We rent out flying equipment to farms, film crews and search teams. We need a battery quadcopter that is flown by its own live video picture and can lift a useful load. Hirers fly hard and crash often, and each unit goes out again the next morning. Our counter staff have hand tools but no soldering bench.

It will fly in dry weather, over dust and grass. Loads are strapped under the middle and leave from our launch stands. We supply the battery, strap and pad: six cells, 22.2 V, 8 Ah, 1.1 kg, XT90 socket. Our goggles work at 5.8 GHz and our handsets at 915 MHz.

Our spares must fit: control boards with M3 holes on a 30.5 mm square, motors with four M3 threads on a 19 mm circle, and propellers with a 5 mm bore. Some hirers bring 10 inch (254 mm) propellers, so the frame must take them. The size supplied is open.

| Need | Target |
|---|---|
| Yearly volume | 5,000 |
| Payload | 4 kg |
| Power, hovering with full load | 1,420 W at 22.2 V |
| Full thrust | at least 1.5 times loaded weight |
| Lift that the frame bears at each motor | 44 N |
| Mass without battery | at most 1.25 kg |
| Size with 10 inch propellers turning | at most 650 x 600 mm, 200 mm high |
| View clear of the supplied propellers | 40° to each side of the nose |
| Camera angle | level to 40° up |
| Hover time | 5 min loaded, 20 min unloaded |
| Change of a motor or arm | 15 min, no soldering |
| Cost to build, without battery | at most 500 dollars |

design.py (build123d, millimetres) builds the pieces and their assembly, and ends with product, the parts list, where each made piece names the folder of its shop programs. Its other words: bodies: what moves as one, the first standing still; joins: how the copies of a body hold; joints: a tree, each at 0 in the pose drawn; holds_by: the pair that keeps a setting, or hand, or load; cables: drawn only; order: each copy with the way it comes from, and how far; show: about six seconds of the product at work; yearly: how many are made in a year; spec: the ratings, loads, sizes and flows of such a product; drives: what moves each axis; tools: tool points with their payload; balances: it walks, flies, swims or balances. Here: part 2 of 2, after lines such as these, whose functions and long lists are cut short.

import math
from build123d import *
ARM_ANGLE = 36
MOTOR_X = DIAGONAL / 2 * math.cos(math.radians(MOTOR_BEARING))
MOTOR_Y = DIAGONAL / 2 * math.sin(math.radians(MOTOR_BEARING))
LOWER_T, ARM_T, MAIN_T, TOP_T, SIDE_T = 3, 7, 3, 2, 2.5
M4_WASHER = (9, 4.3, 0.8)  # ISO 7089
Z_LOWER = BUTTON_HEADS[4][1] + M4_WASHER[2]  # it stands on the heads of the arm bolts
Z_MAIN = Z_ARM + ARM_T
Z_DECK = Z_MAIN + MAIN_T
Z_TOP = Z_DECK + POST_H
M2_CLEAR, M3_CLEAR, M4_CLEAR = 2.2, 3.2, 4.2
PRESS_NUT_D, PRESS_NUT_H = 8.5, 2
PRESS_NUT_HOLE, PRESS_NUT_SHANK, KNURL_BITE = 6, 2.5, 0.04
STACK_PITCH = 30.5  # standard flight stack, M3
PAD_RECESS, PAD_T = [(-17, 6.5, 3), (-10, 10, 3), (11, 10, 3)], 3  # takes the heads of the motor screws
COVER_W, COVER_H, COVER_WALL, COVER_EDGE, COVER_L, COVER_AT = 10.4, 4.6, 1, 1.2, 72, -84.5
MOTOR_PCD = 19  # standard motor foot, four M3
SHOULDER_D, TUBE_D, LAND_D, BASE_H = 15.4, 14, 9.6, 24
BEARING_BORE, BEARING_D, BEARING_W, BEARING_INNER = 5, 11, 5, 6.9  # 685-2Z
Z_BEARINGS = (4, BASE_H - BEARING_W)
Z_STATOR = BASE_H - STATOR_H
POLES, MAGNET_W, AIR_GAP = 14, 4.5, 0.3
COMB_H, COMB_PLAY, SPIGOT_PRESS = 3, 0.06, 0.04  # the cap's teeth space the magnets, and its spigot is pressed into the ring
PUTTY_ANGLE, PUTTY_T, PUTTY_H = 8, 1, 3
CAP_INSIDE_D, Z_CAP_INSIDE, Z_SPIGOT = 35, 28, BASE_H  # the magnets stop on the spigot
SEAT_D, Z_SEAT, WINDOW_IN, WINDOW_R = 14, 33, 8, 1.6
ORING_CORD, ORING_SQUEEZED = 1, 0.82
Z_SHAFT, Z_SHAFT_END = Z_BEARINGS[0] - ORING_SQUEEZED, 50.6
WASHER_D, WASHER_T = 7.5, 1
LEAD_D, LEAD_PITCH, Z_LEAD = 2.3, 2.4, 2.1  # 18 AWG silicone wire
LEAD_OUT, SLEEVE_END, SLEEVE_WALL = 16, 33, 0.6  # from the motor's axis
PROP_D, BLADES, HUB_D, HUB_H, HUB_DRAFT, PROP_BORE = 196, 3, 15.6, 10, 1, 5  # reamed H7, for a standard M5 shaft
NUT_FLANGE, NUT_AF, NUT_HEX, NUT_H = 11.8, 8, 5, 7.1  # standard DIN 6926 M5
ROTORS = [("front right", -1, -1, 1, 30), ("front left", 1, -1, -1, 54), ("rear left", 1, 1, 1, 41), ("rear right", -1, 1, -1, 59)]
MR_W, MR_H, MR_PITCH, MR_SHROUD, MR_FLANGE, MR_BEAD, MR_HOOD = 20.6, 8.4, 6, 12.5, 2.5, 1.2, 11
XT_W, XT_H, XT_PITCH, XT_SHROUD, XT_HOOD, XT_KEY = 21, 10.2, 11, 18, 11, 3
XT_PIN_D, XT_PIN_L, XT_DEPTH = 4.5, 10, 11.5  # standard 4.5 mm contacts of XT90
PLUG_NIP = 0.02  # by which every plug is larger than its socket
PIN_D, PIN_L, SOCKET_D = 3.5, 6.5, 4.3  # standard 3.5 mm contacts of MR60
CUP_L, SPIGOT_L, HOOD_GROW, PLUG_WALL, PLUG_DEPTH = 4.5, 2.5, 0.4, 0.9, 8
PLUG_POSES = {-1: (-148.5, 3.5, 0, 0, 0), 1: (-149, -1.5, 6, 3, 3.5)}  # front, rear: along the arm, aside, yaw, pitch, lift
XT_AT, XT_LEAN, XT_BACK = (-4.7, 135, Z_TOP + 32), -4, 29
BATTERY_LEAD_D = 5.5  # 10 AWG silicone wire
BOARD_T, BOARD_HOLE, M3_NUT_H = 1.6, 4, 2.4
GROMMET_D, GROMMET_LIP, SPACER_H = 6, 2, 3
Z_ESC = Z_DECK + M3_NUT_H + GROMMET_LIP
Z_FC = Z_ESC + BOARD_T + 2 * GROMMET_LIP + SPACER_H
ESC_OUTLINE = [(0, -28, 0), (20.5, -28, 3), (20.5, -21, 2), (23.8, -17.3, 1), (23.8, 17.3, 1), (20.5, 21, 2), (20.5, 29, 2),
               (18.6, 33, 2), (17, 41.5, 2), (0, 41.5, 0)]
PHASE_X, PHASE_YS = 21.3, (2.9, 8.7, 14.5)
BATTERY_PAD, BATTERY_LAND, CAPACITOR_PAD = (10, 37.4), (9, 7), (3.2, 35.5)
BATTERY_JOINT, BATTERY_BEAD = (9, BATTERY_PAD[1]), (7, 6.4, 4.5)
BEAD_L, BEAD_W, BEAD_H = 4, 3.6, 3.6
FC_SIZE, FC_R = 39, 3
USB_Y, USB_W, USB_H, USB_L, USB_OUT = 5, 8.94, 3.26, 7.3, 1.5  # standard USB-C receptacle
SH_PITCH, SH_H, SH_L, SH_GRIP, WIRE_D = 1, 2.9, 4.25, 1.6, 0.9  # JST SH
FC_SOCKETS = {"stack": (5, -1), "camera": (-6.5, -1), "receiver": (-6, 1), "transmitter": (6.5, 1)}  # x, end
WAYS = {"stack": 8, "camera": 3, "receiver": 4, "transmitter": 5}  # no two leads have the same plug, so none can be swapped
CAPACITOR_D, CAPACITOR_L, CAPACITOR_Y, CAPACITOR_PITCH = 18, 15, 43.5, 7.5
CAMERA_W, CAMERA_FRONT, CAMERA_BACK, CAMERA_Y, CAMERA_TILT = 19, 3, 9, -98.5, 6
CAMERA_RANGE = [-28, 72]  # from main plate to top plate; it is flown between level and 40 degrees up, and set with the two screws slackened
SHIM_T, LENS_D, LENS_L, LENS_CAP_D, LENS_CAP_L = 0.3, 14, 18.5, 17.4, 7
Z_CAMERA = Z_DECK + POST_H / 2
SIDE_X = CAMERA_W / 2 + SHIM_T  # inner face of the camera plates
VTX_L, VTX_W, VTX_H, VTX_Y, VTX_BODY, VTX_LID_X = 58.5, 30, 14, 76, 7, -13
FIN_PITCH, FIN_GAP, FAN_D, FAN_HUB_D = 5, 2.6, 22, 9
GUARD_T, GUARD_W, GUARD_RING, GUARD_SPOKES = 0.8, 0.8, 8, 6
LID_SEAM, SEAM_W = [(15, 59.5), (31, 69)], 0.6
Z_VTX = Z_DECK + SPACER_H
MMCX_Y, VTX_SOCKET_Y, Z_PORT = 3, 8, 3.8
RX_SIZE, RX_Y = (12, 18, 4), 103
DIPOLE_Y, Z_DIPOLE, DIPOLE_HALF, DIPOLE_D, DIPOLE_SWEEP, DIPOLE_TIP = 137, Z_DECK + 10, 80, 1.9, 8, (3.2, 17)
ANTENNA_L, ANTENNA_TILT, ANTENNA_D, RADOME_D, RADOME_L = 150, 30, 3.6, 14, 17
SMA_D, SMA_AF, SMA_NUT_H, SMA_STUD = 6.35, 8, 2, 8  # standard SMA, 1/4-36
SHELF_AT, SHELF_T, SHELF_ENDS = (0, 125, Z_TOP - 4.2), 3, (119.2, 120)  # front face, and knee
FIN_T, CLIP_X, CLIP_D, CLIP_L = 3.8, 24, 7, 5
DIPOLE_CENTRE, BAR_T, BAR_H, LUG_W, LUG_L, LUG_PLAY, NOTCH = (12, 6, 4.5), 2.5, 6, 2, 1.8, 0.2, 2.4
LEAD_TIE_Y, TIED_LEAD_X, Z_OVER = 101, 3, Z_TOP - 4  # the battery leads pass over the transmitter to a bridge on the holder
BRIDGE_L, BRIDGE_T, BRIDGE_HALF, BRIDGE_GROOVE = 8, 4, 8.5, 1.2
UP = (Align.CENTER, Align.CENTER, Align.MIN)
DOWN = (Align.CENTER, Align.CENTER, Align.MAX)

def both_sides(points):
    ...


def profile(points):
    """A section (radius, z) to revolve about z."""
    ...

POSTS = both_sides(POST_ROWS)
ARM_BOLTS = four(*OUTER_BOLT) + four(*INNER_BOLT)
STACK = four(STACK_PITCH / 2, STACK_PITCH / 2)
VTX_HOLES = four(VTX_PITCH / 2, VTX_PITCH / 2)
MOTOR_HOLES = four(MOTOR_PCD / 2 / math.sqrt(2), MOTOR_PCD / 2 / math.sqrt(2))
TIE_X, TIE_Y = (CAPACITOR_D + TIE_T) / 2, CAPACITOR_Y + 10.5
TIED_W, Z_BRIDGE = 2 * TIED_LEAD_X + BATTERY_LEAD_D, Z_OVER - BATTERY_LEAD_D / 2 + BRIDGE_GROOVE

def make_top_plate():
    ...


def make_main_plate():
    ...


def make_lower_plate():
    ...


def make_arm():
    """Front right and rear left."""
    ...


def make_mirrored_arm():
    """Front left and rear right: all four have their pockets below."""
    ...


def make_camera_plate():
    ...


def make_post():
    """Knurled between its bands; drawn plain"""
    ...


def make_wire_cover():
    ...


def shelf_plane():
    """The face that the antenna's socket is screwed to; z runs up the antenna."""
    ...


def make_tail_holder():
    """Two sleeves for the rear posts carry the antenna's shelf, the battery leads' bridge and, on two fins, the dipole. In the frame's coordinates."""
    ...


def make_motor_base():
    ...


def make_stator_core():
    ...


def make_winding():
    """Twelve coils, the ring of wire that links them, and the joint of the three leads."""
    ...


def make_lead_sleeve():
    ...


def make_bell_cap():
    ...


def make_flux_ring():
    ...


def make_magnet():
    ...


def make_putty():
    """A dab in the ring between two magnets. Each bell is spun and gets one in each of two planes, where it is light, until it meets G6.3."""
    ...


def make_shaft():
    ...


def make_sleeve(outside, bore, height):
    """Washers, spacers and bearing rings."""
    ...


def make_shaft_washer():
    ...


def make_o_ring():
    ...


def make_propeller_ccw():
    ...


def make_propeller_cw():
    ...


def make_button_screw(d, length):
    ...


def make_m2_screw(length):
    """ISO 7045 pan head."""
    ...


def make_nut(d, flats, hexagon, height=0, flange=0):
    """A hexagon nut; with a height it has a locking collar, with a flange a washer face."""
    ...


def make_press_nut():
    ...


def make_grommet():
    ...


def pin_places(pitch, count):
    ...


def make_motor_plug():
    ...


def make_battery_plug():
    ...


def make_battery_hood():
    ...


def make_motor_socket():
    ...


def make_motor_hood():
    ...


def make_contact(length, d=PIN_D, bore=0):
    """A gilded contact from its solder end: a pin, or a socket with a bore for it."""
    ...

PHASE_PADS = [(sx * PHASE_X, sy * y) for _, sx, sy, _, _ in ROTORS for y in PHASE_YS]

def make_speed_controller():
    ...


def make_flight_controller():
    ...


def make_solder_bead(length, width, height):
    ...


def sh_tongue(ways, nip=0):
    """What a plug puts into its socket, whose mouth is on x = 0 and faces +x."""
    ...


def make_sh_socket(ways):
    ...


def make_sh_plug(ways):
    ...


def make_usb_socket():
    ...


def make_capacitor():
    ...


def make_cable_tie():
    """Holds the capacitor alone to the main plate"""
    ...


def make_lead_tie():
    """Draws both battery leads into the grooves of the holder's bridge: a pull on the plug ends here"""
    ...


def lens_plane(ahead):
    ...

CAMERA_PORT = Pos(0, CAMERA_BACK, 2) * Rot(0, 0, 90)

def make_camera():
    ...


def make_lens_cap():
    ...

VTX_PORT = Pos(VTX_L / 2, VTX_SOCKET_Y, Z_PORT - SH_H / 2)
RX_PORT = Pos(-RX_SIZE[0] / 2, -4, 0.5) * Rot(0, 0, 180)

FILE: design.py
def make_transmitter_case():
    """A tray for the board, fins along x, and a lid with a guard over the fan, which ducts its air through them."""
    with BuildPart() as case:
        with BuildSketch():
            RectangleRounded(VTX_L, VTX_W, 1.5)
        extrude(amount=VTX_H)
        with Locations((0, 0, VTX_BODY)), Locations(*[(0, y - 2) for y in pin_places(FIN_PITCH, 4)]):
            Box(VTX_L, FIN_GAP, VTX_H - VTX_BODY - 1, align=UP, mode=Mode.SUBTRACT)
            with Locations((VTX_LID_X, 0)):
                Box(VTX_L, FIN_GAP, VTX_H, align=(Align.MAX, Align.CENTER, Align.MIN), mode=Mode.SUBTRACT)
        with Locations((0, 0, VTX_BODY)):
            Cylinder(FAN_D / 2 + 0.5, VTX_H, align=UP, mode=Mode.SUBTRACT)
        with BuildSketch(Plane.XY.offset(VTX_H)):
            Circle(GUARD_RING + GUARD_W / 2)
            Circle(GUARD_RING - GUARD_W / 2, mode=Mode.SUBTRACT)
            Circle(FAN_HUB_D / 2)
            with PolarLocations(0, GUARD_SPOKES, start_angle=40):
                Rectangle(FAN_D / 2 + 1, GUARD_W, align=(Align.MIN, Align.CENTER))
        extrude(amount=-GUARD_T)
        with BuildSketch(Plane.XY.offset(VTX_H)):  # seam across the lid's corner
            Polygon(*[(x, y - VTX_Y) for x, y in LID_SEAM], *[(x, y - VTX_Y + SEAM_W) for x, y in LID_SEAM[::-1]], align=None)
        extrude(amount=-SEAM_W / 2, mode=Mode.SUBTRACT)
        Box(VTX_L - 9, VTX_W - 3, VTX_BODY - 1.5, align=UP, mode=Mode.SUBTRACT)  # room for the board
        with Locations(*VTX_HOLES):
            Cylinder(2.2, VTX_BODY - 1, align=UP)
            Cylinder(1, VTX_BODY - 2, align=UP, mode=Mode.SUBTRACT)  # M2
        with Locations(Plane.YZ.offset(-VTX_L / 2)), Locations((MMCX_Y, Z_PORT)):
            Cylinder(1.2, 3, align=UP, mode=Mode.SUBTRACT)  # standard MMCX socket
        add(sh_tongue(WAYS["transmitter"]).moved(VTX_PORT), mode=Mode.SUBTRACT)
    return case.part


def make_transmitter_board():
    with BuildPart() as board:
        with Locations((0, 0, 2.5)):
            Box(VTX_L - 9, VTX_W - 3, 1, align=UP)
            with Locations((-17, 0, 1), (0, 0, 1), (17, 0, 1)):  # amplifier, shielded synthesiser, regulator
                Box(11, 14, VTX_BODY - 5, align=UP)
        with Locations(*VTX_HOLES):
            Hole(2.3)
    return board.part


def make_transmitter_fan():
    with BuildPart() as fan, Locations((0, 0, VTX_BODY)):
        Cylinder(FAN_HUB_D / 2, VTX_H - VTX_BODY - GUARD_T - 0.6, align=UP)
        with Locations(*[Rot(0, 0, k * 360 / 7) * Pos(7.2, 0, 3) * Rot(40, 0, 0) for k in range(7)]):
            Box(FAN_D / 2 - 4.2, 5, 0.6)
    return fan.part


def make_mmcx_plug():
    """Its pin goes in toward +x; the cable leaves toward +y."""
    with BuildPart() as plug:
        with Locations((-3.2, 0, 0)):
            Box(4, 4, 4)
            Cylinder(1.3, 6, align=UP, rotation=(-90, 0, 0))
            Cylinder(1.2 + PLUG_NIP / 2, 6.2, align=UP, rotation=(0, 90, 0))
    return plug.part


def make_sma_socket():
    """z = 0 is the shelf's upper face."""
    with BuildPart() as socket:
        with BuildSketch(Plane.XY.offset(-SHELF_T)):
            RegularPolygon(SMA_AF / 2, 6, major_radius=False, rotation=90)
        extrude(amount=-SMA_NUT_H)
        with Locations((0, 0, -SHELF_T)):
            Cylinder(SMA_D / 2, SHELF_T + SMA_STUD, align=UP)
            Cylinder(1.6, 8, align=DOWN)
    return socket.part


def make_video_antenna():
    """From the mouth of its SMA plug."""
    stalk, dome, foot, end = ANTENNA_D / 2, RADOME_D / 2, ANTENNA_L - RADOME_L, ANTENNA_L
    with BuildPart() as antenna:
        revolve(profile([(0, 9), (2.6, 9), (2.6, 20), (stalk, 23), (stalk, foot - 3), (stalk + 0.8, foot - 3), (stalk + 0.8, foot - 1.5),
                         (dome - 2.5, foot - 1.5), (dome - 1.5, foot - 0.5), (dome - 1.5, foot + 1.5), (dome, foot + 3),
                         (dome + 0.5, foot + 3.5), (dome + 0.5, foot + 6), (dome, foot + 6.5), (dome, end), (0, end)]), Axis.Z)
        fillet(antenna.edges().sort_by(Axis.Z)[-1], 2)
    return antenna.part


def make_antenna_plug():
    with BuildPart() as plug:
        with BuildSketch():
            RegularPolygon(SMA_AF / 2, 6, major_radius=False)
        extrude(amount=6)
        Cylinder(3.8, 9, align=UP)
        Cylinder(SMA_D / 2, SMA_STUD - SMA_NUT_H - 1, align=UP, mode=Mode.SUBTRACT)
    return plug.part


def make_receiver():
    with BuildPart() as receiver:
        Box(*RX_SIZE, align=UP)
        fillet(receiver.edges().filter_by(Axis.Y), 0.8)
        add(sh_tongue(WAYS["receiver"]).moved(RX_PORT), mode=Mode.SUBTRACT)
    return receiver.part


def make_dipole():
    """Half-wave dipole for 915 MHz: straight between the clips, swept a little forward beyond them."""
    knee = Vector(CLIP_X + CLIP_L, 0, 0)
    way = Vector(DIPOLE_HALF, -DIPOLE_SWEEP, 0) - knee
    with BuildPart() as dipole:
        Cylinder(DIPOLE_D / 2, knee.X, align=UP, rotation=(0, 90, 0))
        with Locations(knee):
            Sphere(DIPOLE_D / 2 + 0.05)
        with Locations(Plane(knee, z_dir=way)):
            Cylinder(DIPOLE_D / 2, way.length - 2, align=UP)
            with Locations((0, 0, way.length)):
                Cylinder(DIPOLE_TIP[0] / 2, DIPOLE_TIP[1], align=DOWN)
        fillet(dipole.edges().filter_by(GeomType.CIRCLE).sort_by(Axis.X)[-1], 1.2)
        mirror(about=Plane.YZ)
        Box(*DIPOLE_CENTRE)  # moulded centre
    return dipole.part


# ---- Places
def pad_place(sx, sy):
    """On the arm under the motor, +x outward."""
    return Pos(sx * MOTOR_X, sy * MOTOR_Y, Z_MAIN) * Rot(0, 0, sy * (ARM_ANGLE if sx > 0 else 180 - ARM_ANGLE))


def plug_place(sx, sy):
    """The middle of a mated motor plug, +x outward."""
    along, aside, yaw, pitch, lift = PLUG_POSES[sy]
    half = (MR_SHROUD + MR_FLANGE) / 2 + MR_HOOD
    return pad_place(sx, sy) * Pos(along + half, sx * sy * aside, lift) * Rot(0, 0, -sx * sy * yaw) * Rot(0, pitch, 0) * Pos(-half, 0, MR_H / 2 + HOOD_GROW)


PADS = [pad_place(sx, sy) for _, sx, sy, _, _ in ROTORS]
BELLS = [Pos(sx * MOTOR_X, sy * MOTOR_Y, Z_MAIN) * Rot(0, 0, angle) for _, sx, sy, _, angle in ROTORS]
DABS = [Rot(0, 0, turn + 180 / POLES) * Pos(0, 0, z) for turn, z in ((0, Z_STATOR), (180, Z_SPIGOT - COMB_H - PUTTY_H - 1))]
MALES = [plug_place(sx, sy) * Pos(-(MR_SHROUD + MR_FLANGE) / 2, 0, 0) for _, sx, sy, _, _ in ROTORS]
FEMALES = [place * Pos(MR_SHROUD + MR_FLANGE, 0, 0) * Rot(0, 0, 180) for place in MALES]
BATTERY_PLUG = Pos(XT_AT) * Rot(-XT_BACK, XT_LEAN, 0) * Rot(0, 0, 90) * Rot(0, -90, 0)
CAMERA = Pos(0, CAMERA_Y, Z_CAMERA) * Rot(-CAMERA_TILT, 0, 0)
VTX = Pos(0, VTX_Y, Z_VTX)
MMCX = VTX * Pos(-VTX_L / 2, MMCX_Y, Z_PORT)
RECEIVER = Pos(0, RX_Y, Z_DECK)
SHELF = Location(shelf_plane())
ESC_PORT = Pos(0, ESC_OUTLINE[0][1] + 0.8, Z_ESC + BOARD_T) * Rot(0, 0, -90)
FC_PORTS = {name: Pos(x, end * (FC_SIZE / 2 - 0.8), Z_FC + BOARD_T) * Rot(0, 0, end * 90) for name, (x, end) in FC_SOCKETS.items()}
LEAD_ENDS = {"stack": (ESC_PORT, FC_PORTS["stack"]), "camera": (FC_PORTS["camera"], CAMERA * CAMERA_PORT),
             "receiver": (FC_PORTS["receiver"], RECEIVER * RX_PORT), "transmitter": (FC_PORTS["transmitter"], VTX * VTX_PORT)}
FLIP = Rot(180, 0, 0)

if __name__ == "__main__":
    arm, mirrored_arm, post, camera_plate, cover = make_arm(), make_mirrored_arm(), make_post(), make_camera_plate(), make_wire_cover()
    base, core, winding, sleeve = make_motor_base(), make_stator_core(), make_winding(), make_lead_sleeve()
    cap, ring, magnet, putty, shaft = make_bell_cap(), make_flux_ring(), make_magnet(), make_putty(), make_shaft()
    outer_ring, inner_ring = make_sleeve(BEARING_D, BEARING_INNER + 0.4, BEARING_W), make_sleeve(BEARING_INNER, BEARING_BORE, BEARING_W)
    washer, o_ring, ccw, cw = make_shaft_washer(), make_o_ring(), make_propeller_ccw(), make_propeller_cw()
    m3 = {length: make_button_screw(3, length) for length in (5, 8, 25)}
    m2 = {length: make_m2_screw(length) for length in (6, 10)}
    arm_bolt, arm_washer, press_nut, grommet = make_button_screw(4, 16), make_sleeve(*M4_WASHER), make_press_nut(), make_grommet()
    prop_nut, m3_nut, lock_nut = make_nut(5, NUT_AF, NUT_HEX, NUT_H, NUT_FLANGE), make_nut(3, 5.5, M3_NUT_H), make_nut(3, 5.5, M3_NUT_H, 4)
    spacer, vtx_spacer, shim = make_sleeve(GROMMET_D, M3_CLEAR, SPACER_H), make_sleeve(4, M2_CLEAR, SPACER_H), make_sleeve(5, M2_CLEAR, SHIM_T)
    male, female, hood = make_motor_plug(), make_motor_socket(), make_motor_hood()
    pin, contact = make_contact(MR_SHROUD - PLUG_DEPTH + PIN_L), make_contact(MR_FLANGE + 7.8, SOCKET_D, bore=7)
    xt_pin = make_contact(XT_SHROUD - XT_DEPTH + XT_PIN_L, XT_PIN_D)
    bead, big_bead = make_solder_bead(BEAD_L, BEAD_W, BEAD_H), make_solder_bead(*BATTERY_BEAD)
    sh_socket, sh_plug = [{lead: make(ways) for lead, ways in WAYS.items()} for make in (make_sh_socket, make_sh_plug)]
    side_plane = Location(Plane.YZ)
    assembly = Compound(children=[
        Pos(0, 0, Z_MAIN) * make_main_plate(),  # Main plate-1
        Pos(0, 0, Z_LOWER) * make_lower_plate(),  # Lower plate-1
        Pos(0, 0, Z_TOP) * make_top_plate(),  # Top plate-1
        *[pad * Pos(0, 0, -ARM_T) * arm for pad in PADS[0::2]],  # Arm
        *[pad * Pos(0, 0, -ARM_T) * mirrored_arm for pad in PADS[1::2]],  # Mirrored arm
        *[Pos(x, 0, Z_DECK) * side_plane * camera_plate for x in (-SIDE_X - SIDE_T, SIDE_X)],  # Camera plate
        *[Pos(x, y, Z_DECK) * post for x, y in POSTS],  # Post
        *[Pos(x, y, Z_MAIN) * FLIP * m3[8] for x, y in POSTS],  # Post screw
        *[Pos(x, y, Z_TOP + TOP_T) * m3[8] for x, y in POSTS],  # Top screw
        *[Pos(x, y, Z_DECK) * press_nut for x, y in ARM_BOLTS],  # Press nut
        *[Pos(x, y, Z_LOWER) * FLIP * arm_washer for x, y in ARM_BOLTS],  # Arm washer
        *[Pos(x, y, Z_LOWER - M4_WASHER[2]) * FLIP * arm_bolt for x, y in ARM_BOLTS],  # Arm bolt
        *[pad * Pos(COVER_AT, 0, 0) * cover for pad in PADS],  # Wire cover
        *[pad * base for pad in PADS],  # Motor base
        *[pad * Pos(x, y, -PAD_T) * FLIP * m3[8] for pad in PADS for x, y in MOTOR_HOLES],  # Motor screw
        *[pad * core for pad in PADS],  # Stator core
        *[pad * winding for pad in PADS],  # Stator winding
        *[pad * sleeve for pad in PADS],  # Lead sleeve
        *[pad * Pos(0, 0, z) * outer_ring for pad in PADS for z in Z_BEARINGS],  # Bearing outer ring
        *[bell * Pos(0, 0, z) * inner_ring for bell in BELLS for z in Z_BEARINGS],  # Bearing inner ring
        *[bell * shaft for bell in BELLS],  # Motor shaft
        *[bell * cap for bell in BELLS],  # Bell cap
        *[bell * ring for bell in BELLS],  # Flux ring
        *[bell * Rot(0, 0, k * 360 / POLES) * Pos(0, 0, Z_STATOR) * magnet for bell in BELLS for k in range(POLES)],  # Magnet
        *[bell * dab * putty for bell in BELLS for dab in DABS],  # Balancing putty
        *[bell * Pos(0, 0, Z_SHAFT + ORING_SQUEEZED / 2) * o_ring for bell in BELLS],  # O-ring
        *[bell * Pos(0, 0, Z_SHAFT - WASHER_T) * washer for bell in BELLS],  # Shaft washer
        *[bell * Pos(0, 0, Z_SHAFT - WASHER_T) * FLIP * m3[5] for bell in BELLS],  # Shaft screw
        *[bell * Pos(0, 0, Z_SEAT) * ccw for bell in BELLS[0::2]],  # Propeller CCW
        *[bell * Pos(0, 0, Z_SEAT) * cw for bell in BELLS[1::2]],  # Propeller CW
        *[bell * Pos(0, 0, Z_SEAT + HUB_H) * prop_nut for bell in BELLS],  # Propeller nut
        *[place * male for place in MALES],  # Motor plug
        *[place * hood for place in MALES],  # Plug hood
        *[place * Pos(0, y, 0) * pin for place in MALES for y in pin_places(MR_PITCH, 3)],  # Plug pin
        *[place * female for place in FEMALES],  # Motor socket
        *[place * hood for place in FEMALES],  # Socket hood
        *[place * Pos(0, y, 0) * contact for place in FEMALES for y in pin_places(MR_PITCH, 3)],  # Socket contact
        *[Pos(x, y, Z_MAIN) * FLIP * m3[25] for x, y in STACK],  # Stack screw
        *[Pos(x, y, Z_DECK) * m3_nut for x, y in STACK],  # Stack nut
        *[Pos(x, y, z) * grommet for z in (Z_ESC, Z_FC) for x, y in STACK],  # Grommet
        *[Pos(x, y, Z_ESC + BOARD_T + GROMMET_LIP) * spacer for x, y in STACK],  # Stack spacer
        *[Pos(x, y, Z_FC + BOARD_T + GROMMET_LIP) * lock_nut for x, y in STACK],  # Stack lock nut
        Pos(0, 0, Z_ESC) * make_speed_controller(),  # Speed controller board-1
        Pos(0, 0, Z_FC) * make_flight_controller(),  # Flight controller board-1
        *[Pos(x, y, Z_ESC + BOARD_T) * bead for x, y in PHASE_PADS],  # Phase solder joint
        *[Pos(x, y, Z_ESC + BOARD_T) * big_bead for x, y in both_sides([BATTERY_JOINT])],  # Battery solder joint
        *[port * sh_socket["stack"] for port in LEAD_ENDS["stack"]],  # Harness socket
        *[port * sh_plug["stack"] for port in LEAD_ENDS["stack"]],  # Harness plug
        FC_PORTS["camera"] * sh_socket["camera"],  # Video in socket-1
        *[port * sh_plug["camera"] for port in LEAD_ENDS["camera"]],  # Video in plug
        FC_PORTS["receiver"] * sh_socket["receiver"],  # Signal socket-1
        *[port * sh_plug["receiver"] for port in LEAD_ENDS["receiver"]],  # Signal plug
        FC_PORTS["transmitter"] * sh_socket["transmitter"],  # Video out socket-1
        *[port * sh_plug["transmitter"] for port in LEAD_ENDS["transmitter"]],  # Video out plug
        Pos(FC_SIZE / 2 + USB_OUT, USB_Y, Z_FC + BOARD_T) * make_usb_socket(),  # USB socket-1
        Pos(0, CAPACITOR_Y, Z_DECK + CAPACITOR_D / 2) * Rot(-90, 0, 0) * make_capacitor(),  # Capacitor-1
        Pos(0, TIE_Y, Z_DECK) * make_cable_tie(),  # Cable tie-1
        BATTERY_PLUG * make_battery_plug(),  # Battery plug-1
        BATTERY_PLUG * make_battery_hood(),  # Battery plug hood-1
        *[BATTERY_PLUG * Pos(0, y, 0) * xt_pin for y in pin_places(XT_PITCH, 2)],  # Battery pin
        CAMERA * make_camera(),  # Camera-1
        CAMERA * Location(lens_plane(LENS_L)) * make_lens_cap(),  # Lens cap-1
        *[CAMERA * Rot(0, side * 90, 0) * Pos(0, 0, CAMERA_W / 2) * shim for side in (-1, 1)],  # Camera washer
        *[CAMERA * Rot(0, side * 90, 0) * Pos(0, 0, SIDE_X + SIDE_T) * m2[6] for side in (-1, 1)],  # Camera screw
        VTX * make_transmitter_case(),  # Transmitter case-1
        VTX * make_transmitter_board(),  # Transmitter module-1
        VTX * make_transmitter_fan(),  # Transmitter fan-1
        *[VTX * Pos(x, y, -SPACER_H) * vtx_spacer for x, y in VTX_HOLES],  # Transmitter spacer
        *[Pos(x, y + VTX_Y, Z_MAIN) * FLIP * m2[10] for x, y in VTX_HOLES],  # Transmitter screw
        MMCX * make_mmcx_plug(),  # Pigtail plug-1
        make_tail_holder(),  # Tail holder-1
        Pos(0, LEAD_TIE_Y, Z_BRIDGE) * make_lead_tie(),  # Lead tie-1
        SHELF * make_sma_socket(),  # Antenna socket-1
        SHELF * make_nut(SMA_D, SMA_AF, SMA_NUT_H),  # Antenna socket nut-1
        SHELF * Pos(0, 0, SMA_NUT_H + 1) * make_antenna_plug(),  # Antenna plug-1
        SHELF * Pos(0, 0, SMA_NUT_H + 1) * make_video_antenna(),  # Video antenna-1
        RECEIVER * make_receiver(),  # Receiver-1
        Pos(0, DIPOLE_Y, Z_DIPOLE) * make_dipole(),  # Dipole-1
    ])


# ---- Product
def copies(name, first, last=None):
    """Copies first to last of a piece; with one number, that many from the first."""
    first, last = (1, first) if last is None else (first, last)
    return [f"{name}-{k}" for k in range(first, last + 1)]


def share(name, k, each):
    """The copies that belong to corner k."""
    return copies(name, (k - 1) * each + 1, k * each)


def thread(male, d, pitch, start, end):
    return {"male": male, "d": d, "pitch": pitch, "from": list(start), "to": list(end)}


def at(place, x=0, y=0, z=0):
    return list((place * Pos(x, y, z)).position)


def way(place, x=0, y=0, z=0):
    return list((place * Pos(x, y, z)).position - place.position)


FRAME = {"material": "aluminium 7075-T6", "finish": "black anodised"}

BLACK_ALLOY = {"material": "aluminium 7075-T6", "finish": "black anodised"}
VIOLET = {"material": "PC", "finish": "#2a2136 plastic"}
YELLOW = {"material": "PA6", "finish": "#f6b632 plastic"}
GREY = {"material": "PA6", "finish": "#55555d plastic"}
GILDED = {"material": "brass", "finish": "gold"}
CREAM = {"material": "PA6", "finish": "#e8e0c8 plastic"}
TIE = {"bought": "nylon strap tie, 2.5 wide, 80 N, drawn tight and cut off", "material": "PA6", "finish": "black plastic", "grams": 0.2, "flexible": True}
STATOR = "wound motor stator 3115, 12 teeth, 900 KV, 25.2 V 60 A, with three 18 AWG leads"
MR60_MALE, MR60_FEMALE, XT90 = "MR60 plug, male, 3 poles, 60 A", "MR60 plug, female, 3 poles, 60 A", "XT90H plug, male, 2 poles, 90 A"
TRANSMITTER = "video transmitter 5.8 GHz 3 W, 7 to 36 V, with heat sink and guarded fan"
ANTENNA = "video antenna 5.8 GHz RHCP, 150 mm, SMA plug"
SMA_PITCH = 25.4 / 36
CORNERS = [(k, *rotor) for k, rotor in enumerate(ROTORS, 1)]
ARMS = ["Arm-1", "Mirrored arm-1", "Arm-2", "Mirrored arm-2"]
PROPELLERS = ["Propeller CCW-1", "Propeller CW-1", "Propeller CCW-2", "Propeller CW-2"]
ABOVE, BELOW = [0, 0, 1], [0, 0, -1]

PIECES = {
    "Main plate": {"folder": "main_plate", **FRAME},
    "Lower plate": {"folder": "lower_plate", **FRAME},
    "Top plate": {"folder": "top_plate", **FRAME},
    "Arm": {"folder": "arm", **FRAME},
    "Mirrored arm": {"folder": "mirrored_arm", **FRAME},
    "Camera plate": {"folder": "camera_plate", **FRAME},
    "Post": {"folder": "post", **BLACK_ALLOY},
    "Wire cover": {"folder": "wire_cover", "material": "PC", "finish": "#1c1c1e plastic"},
    "Tail holder": {"folder": "tail_holder", "material": "TPU", "finish": "#232325 plastic"},  # 64 Shore D
    "Motor base": {"folder": "motor_base", **BLACK_ALLOY},
    "Bell cap": {"folder": "bell_cap", **BLACK_ALLOY},
    "Flux ring": {"folder": "flux_ring", "material": "mild steel S235", "finish": "#2c2c30 paint"},
    "Motor shaft": {"folder": "motor_shaft", "material": "stainless steel 420", "finish": "stainless steel"},
    "Shaft washer": {"folder": "shaft_washer", "material": "brass C360", "finish": "brass"},
    "Propeller CCW": {"folder": "propeller_ccw", **VIOLET},
    "Propeller CW": {"folder": "propeller_cw", **VIOLET},
    "Speed controller board": {"folder": "speed_controller", "material": "FR4", "finish": "#141416 plastic"},
    "Flight controller board": {"folder": "flight_controller", "material": "FR4", "finish": "#141416 plastic"},
    "Post screw": {"bought": "ISO7380 M3x8", "finish": "blackened steel"},
    "Top screw": {"bought": "ISO7380 M3x8", "finish": "blackened steel"},
    "Motor screw": {"bought": "ISO7380 M3x8", "finish": "blackened steel"},
    "Shaft screw": {"bought": "ISO7380 M3x5", "finish": "blackened steel"},
    "Stack screw": {"bought": "ISO7380 M3x25", "finish": "blackened steel"},
    "Arm bolt": {"bought": "ISO7380 M4x16", "finish": "blackened steel"},
    "Arm washer": {"bought": "ISO7089 M4", "finish": "blackened steel"},
    "Press nut": {"bought": "knurled press-in nut M4, hardened, for 3 mm plate, 6 mm hole", "material": "steel", "finish": "zinc steel", "grams": 1,
                  "threads": [thread(False, 4, 0.7, (0, 0, PRESS_NUT_H), (0, 0, -PRESS_NUT_SHANK))]},
    "Stack nut": {"bought": "ISO4032 M3"},
    "Stack lock nut": {"bought": "ISO10511 M3", "finish": "blackened steel"},
    "Camera screw": {"bought": "ISO7045 M2x6", "finish": "stainless steel"},
    "Camera washer": {"bought": "NYLON M2", "finish": "black plastic"},
    "Transmitter screw": {"bought": "ISO7045 M2x10", "finish": "blackened steel"},
    "Propeller nut": {"bought": "flanged nylon-insert lock nut M5, DIN 6926", "material": "steel", "finish": "blackened steel", "grams": 2,
                      "threads": [thread(False, 5, 0.8, (0, 0, 0), (0, 0, NUT_H))]},
    "Bearing outer ring": {"bought": "BEARING 685"},
    "Bearing inner ring": {"bought": "BEARING 685"},
    "O-ring": {"bought": "ORING 5x1"},
    "Stator core": {"bought": STATOR, "material": "electrical steel", "finish": "#27402f paint", "grams": 34},
    "Stator winding": {"bought": STATOR, "material": "copper", "finish": "#7d2c16 paint", "grams": 16},
    "Lead sleeve": {"bought": STATOR, "material": "polyolefin", "finish": "#222224 plastic", "grams": 0.3},
    "Magnet": {"bought": "arc magnet N52SH, 15 x 4.5 x 3.2, nickel plated", "material": "neodymium", "finish": "nickel", "grams": 1.6},
    "Balancing putty": {"bought": "epoxy balancing putty for rotors, one dab", "material": "epoxy", "finish": "#2f5fa8 plastic", "grams": 0.015},
    "Motor plug": {"bought": MR60_MALE, **YELLOW, "grams": 1.4},
    "Plug hood": {"bought": MR60_MALE, **GREY, "grams": 0.8},
    "Plug pin": {"bought": MR60_MALE, **GILDED, "grams": 0.8},
    "Motor socket": {"bought": MR60_FEMALE, **YELLOW, "grams": 1.3},
    "Socket hood": {"bought": MR60_FEMALE, **GREY, "grams": 0.8},
    "Socket contact": {"bought": MR60_FEMALE, **GILDED, "grams": 0.7},
    "Battery plug": {"bought": XT90, **YELLOW, "grams": 2.8},
    "Battery plug hood": {"bought": XT90, **GREY, "grams": 1.2},
    "Battery pin": {"bought": XT90, **GILDED, "grams": 2.3},
    "Grommet": {"bought": "silicone damping grommet M3 for a 4 mm hole, 1.6 mm board", "material": "silicone", "finish": "black rubber", "grams": 0.1},
    "Stack spacer": {"bought": "round spacer M3 x 3, bore 3.2, outside 6, nylon", "material": "PA6", "finish": "black plastic", "grams": 0.07},
    "Transmitter spacer": {"bought": "round spacer M2 x 3, bore 2.2, outside 4, nylon", "material": "PA6", "finish": "black plastic", "grams": 0.03},
    "Phase solder joint": {"bought": "solder Sn99Cu1, joint of an 18 AWG wire", "material": "tin", "finish": "chrome", "grams": 0.25},
    "Battery solder joint": {"bought": "solder Sn99Cu1, joint of a 10 AWG wire", "material": "tin", "finish": "chrome", "grams": 1.2},
    "Harness socket": {"bought": "JST SH socket, 8 ways, side entry", **CREAM, "grams": 0.2},
    "Harness plug": {"bought": "JST SH plug, 8 ways", **CREAM, "grams": 0.1},
    "Signal socket": {"bought": "JST SH socket, 4 ways, side entry", **CREAM, "grams": 0.1},
    "Signal plug": {"bought": "JST SH plug, 4 ways", **CREAM, "grams": 0.05},
    "Video in socket": {"bought": "JST SH socket, 3 ways, side entry", **CREAM, "grams": 0.1},
    "Video in plug": {"bought": "JST SH plug, 3 ways", **CREAM, "grams": 0.04},
    "Video out socket": {"bought": "JST SH socket, 5 ways, side entry", **CREAM, "grams": 0.12},
    "Video out plug": {"bought": "JST SH plug, 5 ways", **CREAM, "grams": 0.06},
    "USB socket": {"bought": "USB-C receptacle, 16 pins", "material": "stainless steel", "finish": "nickel", "grams": 0.8},
    "Capacitor": {"bought": "electrolytic capacitor 1000 uF 35 V, low ESR, 18 x 15, on two 18 AWG silicone leads", "material": "aluminium", "finish": "#14484a plastic", "grams": 6},
    "Cable tie": TIE,
    "Lead tie": TIE,
    "Camera": {"bought": "FPV micro camera 19 mm, 1500 TVL, 5 to 24 V 0.6 W, with brass M2 inserts", "material": "ABS", "finish": "#18181a plastic", "grams": 8,
               "threads": [thread(False, 2, 0.4, (side * CAMERA_W / 2, 0, 0), (side * (CAMERA_W / 2 - 4), 0, 0)) for side in (-1, 1)]},
    "Lens cap": {"bought": "push-on lens cap, 14 mm", "material": "TPE", "finish": "#2b2b2d plastic", "grams": 0.6},
    "Transmitter case": {"bought": TRANSMITTER, "material": "aluminium", "finish": "black anodised", "grams": 30,
                         "threads": [thread(False, 2, 0.4, (x, y, 0), (x, y, VTX_BODY - 2.2)) for x, y in VTX_HOLES]},
    "Transmitter module": {"bought": TRANSMITTER, "material": "FR4", "finish": "green paint", "grams": 6},
    "Transmitter fan": {"bought": TRANSMITTER, "material": "PBT", "finish": "black plastic", "grams": 3},
    "Pigtail plug": {"bought": "MMCX angle plug on an RG178 pigtail", **GILDED, "grams": 0.8},
    "Antenna socket": {"bought": "SMA bulkhead socket on an RG178 pigtail", **GILDED, "grams": 3,
                       "threads": [thread(True, SMA_D, SMA_PITCH, (0, 0, SMA_STUD), (0, 0, -SHELF_T + 1))]},
    "Antenna socket nut": {"bought": "SMA panel nut 1/4-36", **GILDED, "grams": 0.4, "threads": [thread(False, SMA_D, SMA_PITCH, (0, 0, 0), (0, 0, SMA_NUT_H))]},
    "Antenna plug": {"bought": ANTENNA, **GILDED, "grams": 2.5, "threads": [thread(False, SMA_D, SMA_PITCH, (0, 0, 0), (0, 0, SMA_STUD - SMA_NUT_H - 1))]},
    "Video antenna": {"bought": ANTENNA, "material": "ABS", "finish": "#202023 plastic", "grams": 8},
    "Receiver": {"bought": "radio receiver 915 MHz, 5 V 0.5 W, in shrink sleeve", "material": "FR4", "finish": "black plastic", "grams": 1.5},
    "Dipole": {"bought": "T dipole antenna 915 MHz, sleeved wire", "material": "PVC", "finish": "#1c1c1e plastic", "grams": 3, "flexible": True},
}

FC_SOLDERED = ["Harness socket-2", "USB socket-1", "Video in socket-1", "Signal socket-1", "Video out socket-1"]
# lead: its plug, and what that goes into at each end
PLUGGED = {"stack": ("Harness plug", copies("Harness socket", 2)), "camera": ("Video in plug", ["Video in socket-1", "Camera-1"]),
           "receiver": ("Signal plug", ["Signal socket-1", "Receiver-1"]), "transmitter": ("Video out plug", ["Video out socket-1", "Transmitter case-1"])}
BODIES = {"frame": ["Main plate-1"], "camera": ["Camera-1", "Lens cap-1", "Video in plug-2", *copies("Camera screw", 2), *copies("Camera washer", 2)]}
JOINS = [*[[nut, "Main plate-1", "press"] for nut in copies("Press nut", 8)],
         *[[joint, "Speed controller board-1", "solder"] for joint in copies("Phase solder joint", 12) + copies("Battery solder joint", 2) + ["Harness socket-1"]],
         *[[socket, "Flight controller board-1", "solder"] for socket in FC_SOLDERED],
         *[[f"{plug}-{k}", socket, "press"] for plug, sockets in PLUGGED.values() for k, socket in enumerate(sockets, 1)],
         ["Cable tie-1", "Capacitor-1", "tie"], ["Cable tie-1", "Main plate-1", "tie"], ["Lead tie-1", "Tail holder-1", "tie"], ["Lens cap-1", "Camera-1", "press"],
         ["Receiver-1", "Main plate-1", "glue"], ["Pigtail plug-1", "Transmitter case-1", "press"], ["Dipole-1", "Tail holder-1", "snap"]]
for k, name, *_ in CORNERS:
    BODIES[f"{name} rotor"] = [*[f"{piece}-{k}" for piece in ("Bell cap", "Flux ring", "Motor shaft", "O-ring", "Shaft washer", "Shaft screw", "Propeller nut")],
                               PROPELLERS[k - 1], *share("Magnet", k, POLES), *share("Balancing putty", k, 2), *share("Bearing inner ring", k, 2)]
    JOINS += [[f"Wire cover-{k}", ARMS[k - 1], "glue"], [f"Stator core-{k}", f"Motor base-{k}", "glue"], [f"Bell cap-{k}", f"Motor shaft-{k}", "press"],
              [f"Flux ring-{k}", f"Bell cap-{k}", "press"], [f"Shaft screw-{k}", f"Motor shaft-{k}", "glue"], [f"Motor socket-{k}", f"Motor plug-{k}", "press"],
              *[[ring, f"Motor base-{k}", "press"] for ring in share("Bearing outer ring", k, 2)],
              *[[piece, f"Flux ring-{k}", "glue"] for piece in share("Magnet", k, POLES) + share("Balancing putty", k, 2)]]


def cable(d, colour, corners, radius, moving=0):
    """A cable along straight runs with round bends; its last points may ride on the camera."""
    corners = [Vector(c) for c in corners]
    runs = [b - a for a, b in zip(corners, corners[1:])]
    halves = [math.radians(before.get_angle(after)) / 2 for before, after in zip(runs, runs[1:])]
    leads = [0, *[math.tan(half) for half in halves], 0]
    room = [run.length / (a + b + 1e-9) for run, a, b in zip(runs, leads, leads[1:])]  # the largest radius that each run allows
    points = [(corners[0], runs[0])]
    for k, (before, after) in enumerate(zip(runs, runs[1:])):
        corner, before, after, half = corners[k + 1], before.normalized(), after.normalized(), halves[k]
        lead = min(radius, room[k], room[k + 1]) * leads[k + 1]
        crown = [(corner + (after - before).normalized() * lead * math.tan(half / 2), before + after)] if half > math.pi / 9 else []
        points += [(corner - before * lead, before), *crown, (corner + after * lead, after)]
    points.append((corners[-1], runs[-1]))
    points = [p for p, q in zip(points, points[1:]) if (p[0] - q[0]).length > 0.5] + points[-1:]
    return {"d": d, "finish": f"{colour} rubber",
            "through": [["camera" if k >= len(points) - moving else "frame", list(p), list(run.normalized())] for k, (p, run) in enumerate(points)]}


def loom(lead, colours, between, moving=0):
    """Signal wires from plug to plug: side by side at the plugs, two deep on the way."""
    wires, (start, end) = [], LEAD_ENDS[lead]
    for k, (colour, y) in enumerate(zip(colours, pin_places(SH_PITCH, WAYS[lead])[-len(colours):])):
        ends = [[at(port, SH_GRIP + out, side * y, SH_H / 2) for out in (0, 4.5)] for port, side in ((start, 1), (end, -1))]
        line = [Vector(p) for p in (ends[0][1], *between, ends[1][1])]
        ahead = [((b - a).normalized() + (c - b).normalized()).normalized() for a, b, c in zip(line, line[1:], line[2:])]
        beside = [Vector(-run.Y, run.X).normalized() for run in ahead]
        middle = [p + (n * (k // 2 - 0.5) + run.cross(n) * (k % 2 - 0.5)) * SH_PITCH * 1.2 for p, run, n in zip(line[1:], ahead, beside)]
        wires.append(cable(WIRE_D, colour, ends[0] + middle + ends[1][::-1], 4.5, moving))
    return wires


# Supply rails
#   VBAT  22.2 V (25.2 V full), 64 A hovering with full load, 165 A in bursts: six-cell battery (not fitted), XT90 (90 A), two 10 AWG leads,
#         speed controller, with capacitor, ceramic bank and suppressor. The drives' ratings hold for each motor; all four share this rail,
#         whose shunts make the drivers cut back at 180 A. 0.7 A goes on through the stack harness, and feeds the transmitter directly.
#   3.3 V 0.3 A, the four drivers' processors: step-down converter on the speed controller. Each driver makes its own 12 V for the gates.
#   9 V   1 A, camera: step-down converter on the flight controller.
#   5 V   1 A, receiver, and from it 3.3 V, 0.3 A, processor and sensors: on the flight controller, from converter or USB, each through a diode.
# Loads and signals
#   Each motor: its own three-phase bridge (60 A peak), three 18 AWG tails, MR60 plug, three leads under the arm's cover.
#   There are no brakes or encoders: the bridges brake, and read the rotor's angle from the back EMF.
#   Stack harness, 8 wires: VBAT, ground, four throttle signals, current, telemetry. Camera, 3: 9 V, ground, video.
#   Receiver, 4: 5 V, ground, two serial lines. Transmitter, 4 in a five-way plug: VBAT, ground, video, control. Each antenna: one coaxial lead.
#   Stop: the radio's arming switch and the failsafe take the throttle signals away; pulling the XT90 cuts everything. There is no fuse.
Z_TAILS, Z_UNDER, Z_PLUGS = Z_ESC + BOARD_T + 3, Z_DECK + 1.4, Z_FC + BOARD_T + SH_H / 2
TAIL_WAYS = [[(PHASE_X - BEAD_L / 2, PHASE_YS[0]), (7.9, PHASE_YS[0]), (7.9, 19.5), (15.5, 31)],
             [(PHASE_X - BEAD_L / 2, PHASE_YS[1]), (10.5, PHASE_YS[1]), (10.5, 18.7), (18, 30)],
             [(PHASE_X, PHASE_YS[2] + BEAD_W / 2), (20.6, 22), (20.8, 29)]]
FRONT_DIPS = [(19.5, 46), (21.5, 43), (23.4, 39.6)]  # the front tails go down between arm nut and post
CABLES = []
for (k, _, sx, sy, _, _), pad, male_place, female_place in zip(CORNERS, PADS, MALES, FEMALES):
    for lane, tail, (dip_x, dip_y) in zip((1, 0, -1), TAIL_WAYS, FRONT_DIPS):
        y = lane * sx * sy
        CABLES.append(cable(LEAD_D, "black", [at(pad, -LEAD_OUT, y * LEAD_PITCH, Z_LEAD), at(pad, COVER_AT - COVER_L / 2 - 3, y * LEAD_PITCH, Z_LEAD),
                                              at(female_place, -CUP_L - 3, -y * MR_PITCH), at(female_place, -CUP_L, -y * MR_PITCH)], 7.5))
        CABLES.append(cable(LEAD_D, "black", [*[(sx * px, sy * py, Z_TAILS) for px, py in tail], *[(sx * dip_x, -dip_y, Z_DECK + 4)] * (sy < 0),
                                              at(male_place, -MR_HOOD - 3, y * MR_PITCH), at(male_place, -CUP_L, y * MR_PITCH)], 7.5))
for side, colour in ((-1, "#e0342c"), (1, "black")):
    x, y, top = side * BATTERY_JOINT[0], BATTERY_JOINT[1], Z_ESC + BOARD_T
    # The leads turn up through the top plate's notch side by side, and part above it
    rise = [(side * TIED_LEAD_X, XT_AT[1] - (XT_AT[2] - z) * math.tan(math.radians(XT_BACK)), z) for z in (Z_OVER, Z_TOP + 8)]
    CABLES.append(cable(BATTERY_LEAD_D, colour, [(x, y, top + 0.5), (x, y, Z_OVER), (side * 4.5, 57, Z_OVER), (side * 6, 78, Z_OVER),
                                                 (side * TIED_LEAD_X, LEAD_TIE_Y - BRIDGE_L, Z_OVER), *rise,
                                                 *[at(BATTERY_PLUG, -back, -side * XT_PITCH / 2) for back in (XT_HOOD - 1, CUP_L)]], 3 * BATTERY_LEAD_D))
    x, y, z = side * CAPACITOR_PAD[0], CAPACITOR_PAD[1], Z_DECK + CAPACITOR_D / 2  # limp leads let the board float on its grommets
    CABLES.append(cable(LEAD_D, colour, [(side * CAPACITOR_PITCH / 2, CAPACITOR_Y, z), (side * CAPACITOR_PITCH / 2, CAPACITOR_Y - 2, z),
                                         (x, y + 1.5, top + LEAD_D / 2), (x, y - 1, top + LEAD_D / 2)], 7.5))
for k, (colour, y) in enumerate(zip(["red", "black", "white", "white", "white", "white", "yellow", "green"], pin_places(SH_PITCH, WAYS["stack"]))):
    low, high = at(ESC_PORT, SH_GRIP, y, SH_H / 2), at(FC_PORTS["stack"], SH_GRIP, y, SH_H / 2)
    CABLES.append(cable(WIRE_D, colour, [low, (low[0], low[1] - 5, low[2]), (high[0], low[1] - 5, high[2]), high], 4.5))
CABLES += loom("camera", ["red", "black", "yellow"], [(-6, -45, Z_PLUGS), (7, -59, Z_DECK + 5), (0, -73, Z_DECK + 8)], moving=2)
PAST_POST = [(13.5, 33, Z_PLUGS), (17.6, 41, Z_PLUGS), (17.6, 52, Z_PLUGS - 2), (17.6, 56.5, Z_UNDER)]
CABLES += loom("receiver", ["red", "black", "white", "yellow"], [(-x, y, z) for x, y, z in PAST_POST] + [(-17.6, 92, Z_UNDER)])
CABLES += loom("transmitter", ["black", "yellow", "white", "red"], PAST_POST + [(18, 65, Z_UNDER), (38, 70, Z_UNDER), (38.5, 78, Z_VTX + 2)])
CABLES.append(cable(1.8, "#c99a8a", [at(MMCX, -3.2, 6), at(MMCX, -3.2, 18), (-3, RX_Y, Z_VTX + Z_PORT), at(SHELF, z=-18), at(SHELF, z=-SHELF_T - 8)], 6))
CABLES.append(cable(1.1, "black", [(0, RX_Y + RX_SIZE[1] / 2, Z_DECK + 2), (0, 120, Z_DECK + 2), (0, DIPOLE_Y - 8, Z_DIPOLE), (0, DIPOLE_Y - 3, Z_DIPOLE)], 5))


def put(names, side=None, travel=30):
    step = {"put": [names] if isinstance(names, str) else names}
    return step | {"from": side, "travel": travel} if side else step


def motor_steps(k):
    outer, inner = share("Bearing outer ring", k, 2), share("Bearing inner ring", k, 2)
    return [{"group": f"bell {k}", "steps": [put(f"Bell cap-{k}"), put(f"Motor shaft-{k}", BELOW), put(f"Flux ring-{k}", BELOW), put(share("Magnet", k, POLES), BELOW),
                                             put(share("Balancing putty", k, 2), BELOW)]},
            {"group": f"motor {k}", "steps": [put(f"Motor base-{k}"), put([outer[0], inner[0]], BELOW), put([outer[1], inner[1]], ABOVE),
                                              put([f"Stator core-{k}", f"Stator winding-{k}", f"Lead sleeve-{k}"], ABOVE), put(f"@bell {k}", ABOVE),
                                              put(f"O-ring-{k}", BELOW), put(f"Shaft washer-{k}", BELOW), put(f"Shaft screw-{k}", BELOW)]},
            put(f"@motor {k}", ABOVE)]


def plug_steps(k):
    return [{"group": f"motor plug {k}", "steps": [put([f"Motor plug-{k}", f"Plug hood-{k}", *share("Plug pin", k, 3)]),
                                                   put([f"Motor socket-{k}", f"Socket hood-{k}", *share("Socket contact", k, 3)], way(MALES[k - 1], x=1))]},
            put(f"@motor plug {k}", ABOVE)]


def board_steps(name, board, soldered, grommets):
    return [{"group": name, "steps": [put(board), put(soldered, ABOVE), put(grommets, ABOVE)]}, put(f"@{name}", ABOVE)]


UP_THE_ANTENNA = way(SHELF, z=1)
ORDER = [
    put("Main plate-1"), put(copies("Press nut", 8), ABOVE), put(copies("Stack screw", 4), BELOW), put(copies("Stack nut", 4), ABOVE),
    put(copies("Post", 8), ABOVE), put(copies("Post screw", 8), BELOW),
    put(copies("Transmitter spacer", 4), ABOVE), put(["Transmitter case-1", "Transmitter module-1", "Transmitter fan-1"], ABOVE),
    put(copies("Transmitter screw", 4), BELOW), put("Pigtail plug-1", [-1, 0, 0]), put("Receiver-1", ABOVE),
    *[put(arm, BELOW) for arm in ARMS], put("Lower plate-1", BELOW), put(copies("Arm washer", 8), BELOW), put(copies("Arm bolt", 8), BELOW),
    *[step for k, *_ in CORNERS for step in motor_steps(k)], put(copies("Motor screw", 16), BELOW),
    *board_steps("speed controller", "Speed controller board-1",
                 ["Harness socket-1", *copies("Phase solder joint", 12), *copies("Battery solder joint", 2)], copies("Grommet", 4)),
    put("Capacitor-1", ABOVE), {"put": ["Cable tie-1"], "in_place": "tied"}, put(copies("Stack spacer", 4), ABOVE),
    *board_steps("flight controller", "Flight controller board-1", FC_SOLDERED, copies("Grommet", 5, 8)),
    put(copies("Stack lock nut", 4), ABOVE),
    {"group": "tail", "steps": [put("Tail holder-1"), put("Antenna socket-1", way(SHELF, z=-1), 12), put("Antenna socket nut-1", UP_THE_ANTENNA),
                                put("Dipole-1", [0, 1, 0])]},
    put("@tail", ABOVE), {"put": ["Lead tie-1"], "in_place": "tied"},
    {"group": "nose", "steps": [put(["Camera-1"]), put("Lens cap-1", way(CAMERA, y=-1)), put("Video in plug-2", way(CAMERA, y=1)),
                                *[put(f"{piece}-{k}", [side, 0, 0]) for piece in ("Camera washer", "Camera plate", "Camera screw") for k, side in ((1, -1), (2, 1))]]},
    put("@nose", ABOVE),
    *[put(plug, way(port, x=1), 4) for lead, (name, _) in PLUGGED.items() for plug, port in zip(copies(name, 2), LEAD_ENDS[lead]) if plug not in BODIES["camera"]],
    *[step for k, *_ in CORNERS for step in plug_steps(k)], put(copies("Wire cover", 4), ABOVE),
    put("Top plate-1", ABOVE), put(copies("Top screw", 8), ABOVE),
    put(["Antenna plug-1", "Video antenna-1"], UP_THE_ANTENNA), put(["Battery plug-1", "Battery plug hood-1", *copies("Battery pin", 2)], ABOVE),
    put(PROPELLERS, ABOVE), put(copies("Propeller nut", 4), ABOVE),
]

TORQUE_PER_AMP = 60 / (2 * math.pi * 900)  # N m, from 900 rpm/V
# With battery and payload (6.1 kg) it hovers at 13,500 rpm; at top speed each rotor lifts 25 N on 33 A, together 1.7 times that weight.
LASTING_AMPS, PEAK_AMPS, TOP_RPM = 40, 60, 17500
FULL_THRUST = 44  # N, of one motor with a 254 mm propeller


def spin(turns):
    return {f"{name} rotor": hand * turns * 360 for name, _, _, hand, _ in ROTORS}


product = {
    "name": "10 inch FPV quadcopter",
    "yearly": 5000,
    "pieces": PIECES,
    "bodies": BODIES,
    "joins": JOINS,
    "joints": [*[{"name": f"{name} rotor", "type": "hinge", "on": "frame", "moves": f"{name} rotor", "at": at(BELLS[k - 1], z=BASE_H / 2), "axis": ABOVE}
                 for k, name, *_ in CORNERS],
               {"name": "camera tilt", "type": "hinge", "on": "frame", "moves": "camera", "at": at(CAMERA), "axis": [-1, 0, 0],
                "range": CAMERA_RANGE, "holds_by": ["Camera screw-1", "Camera plate-1"]}],
    "drives": [{"joint": f"{name} rotor", "by": [f"Stator core-{k}", f"Flux ring-{k}"], "rated": round(TORQUE_PER_AMP * LASTING_AMPS, 2),
                "peak": round(TORQUE_PER_AMP * PEAK_AMPS, 2), "speed": TOP_RPM * 6} for k, name, *_ in CORNERS],
    "tools": [{"on": "Lower plate-1", "at": [0, 0, Z_LOWER], "payload_kg": 4}],  # the load is strapped under the middle
    "balances": True,
    "cables": CABLES,
    "order": ORDER,
    "show": [{"move": {"camera tilt": 40 - CAMERA_TILT}, "seconds": 1}, {"move": spin(1), "seconds": 1.5},
             {"move": spin(7) | {"camera tilt": 0}, "seconds": 3.5, "steady": True}],
    "spec": {"grams": 1000, "volts": 22.2, "watts": 1420,
             "loads": [{"on": base, "newtons": FULL_THRUST, "way": ABOVE} for base in copies("Motor base", 4)],
             "mates": [["Main plate-1", f"holes {STACK_PITCH}"], ["Arm-1", f"PCD {MOTOR_PCD}"], ["Motor shaft-1", "M5"]]},
}
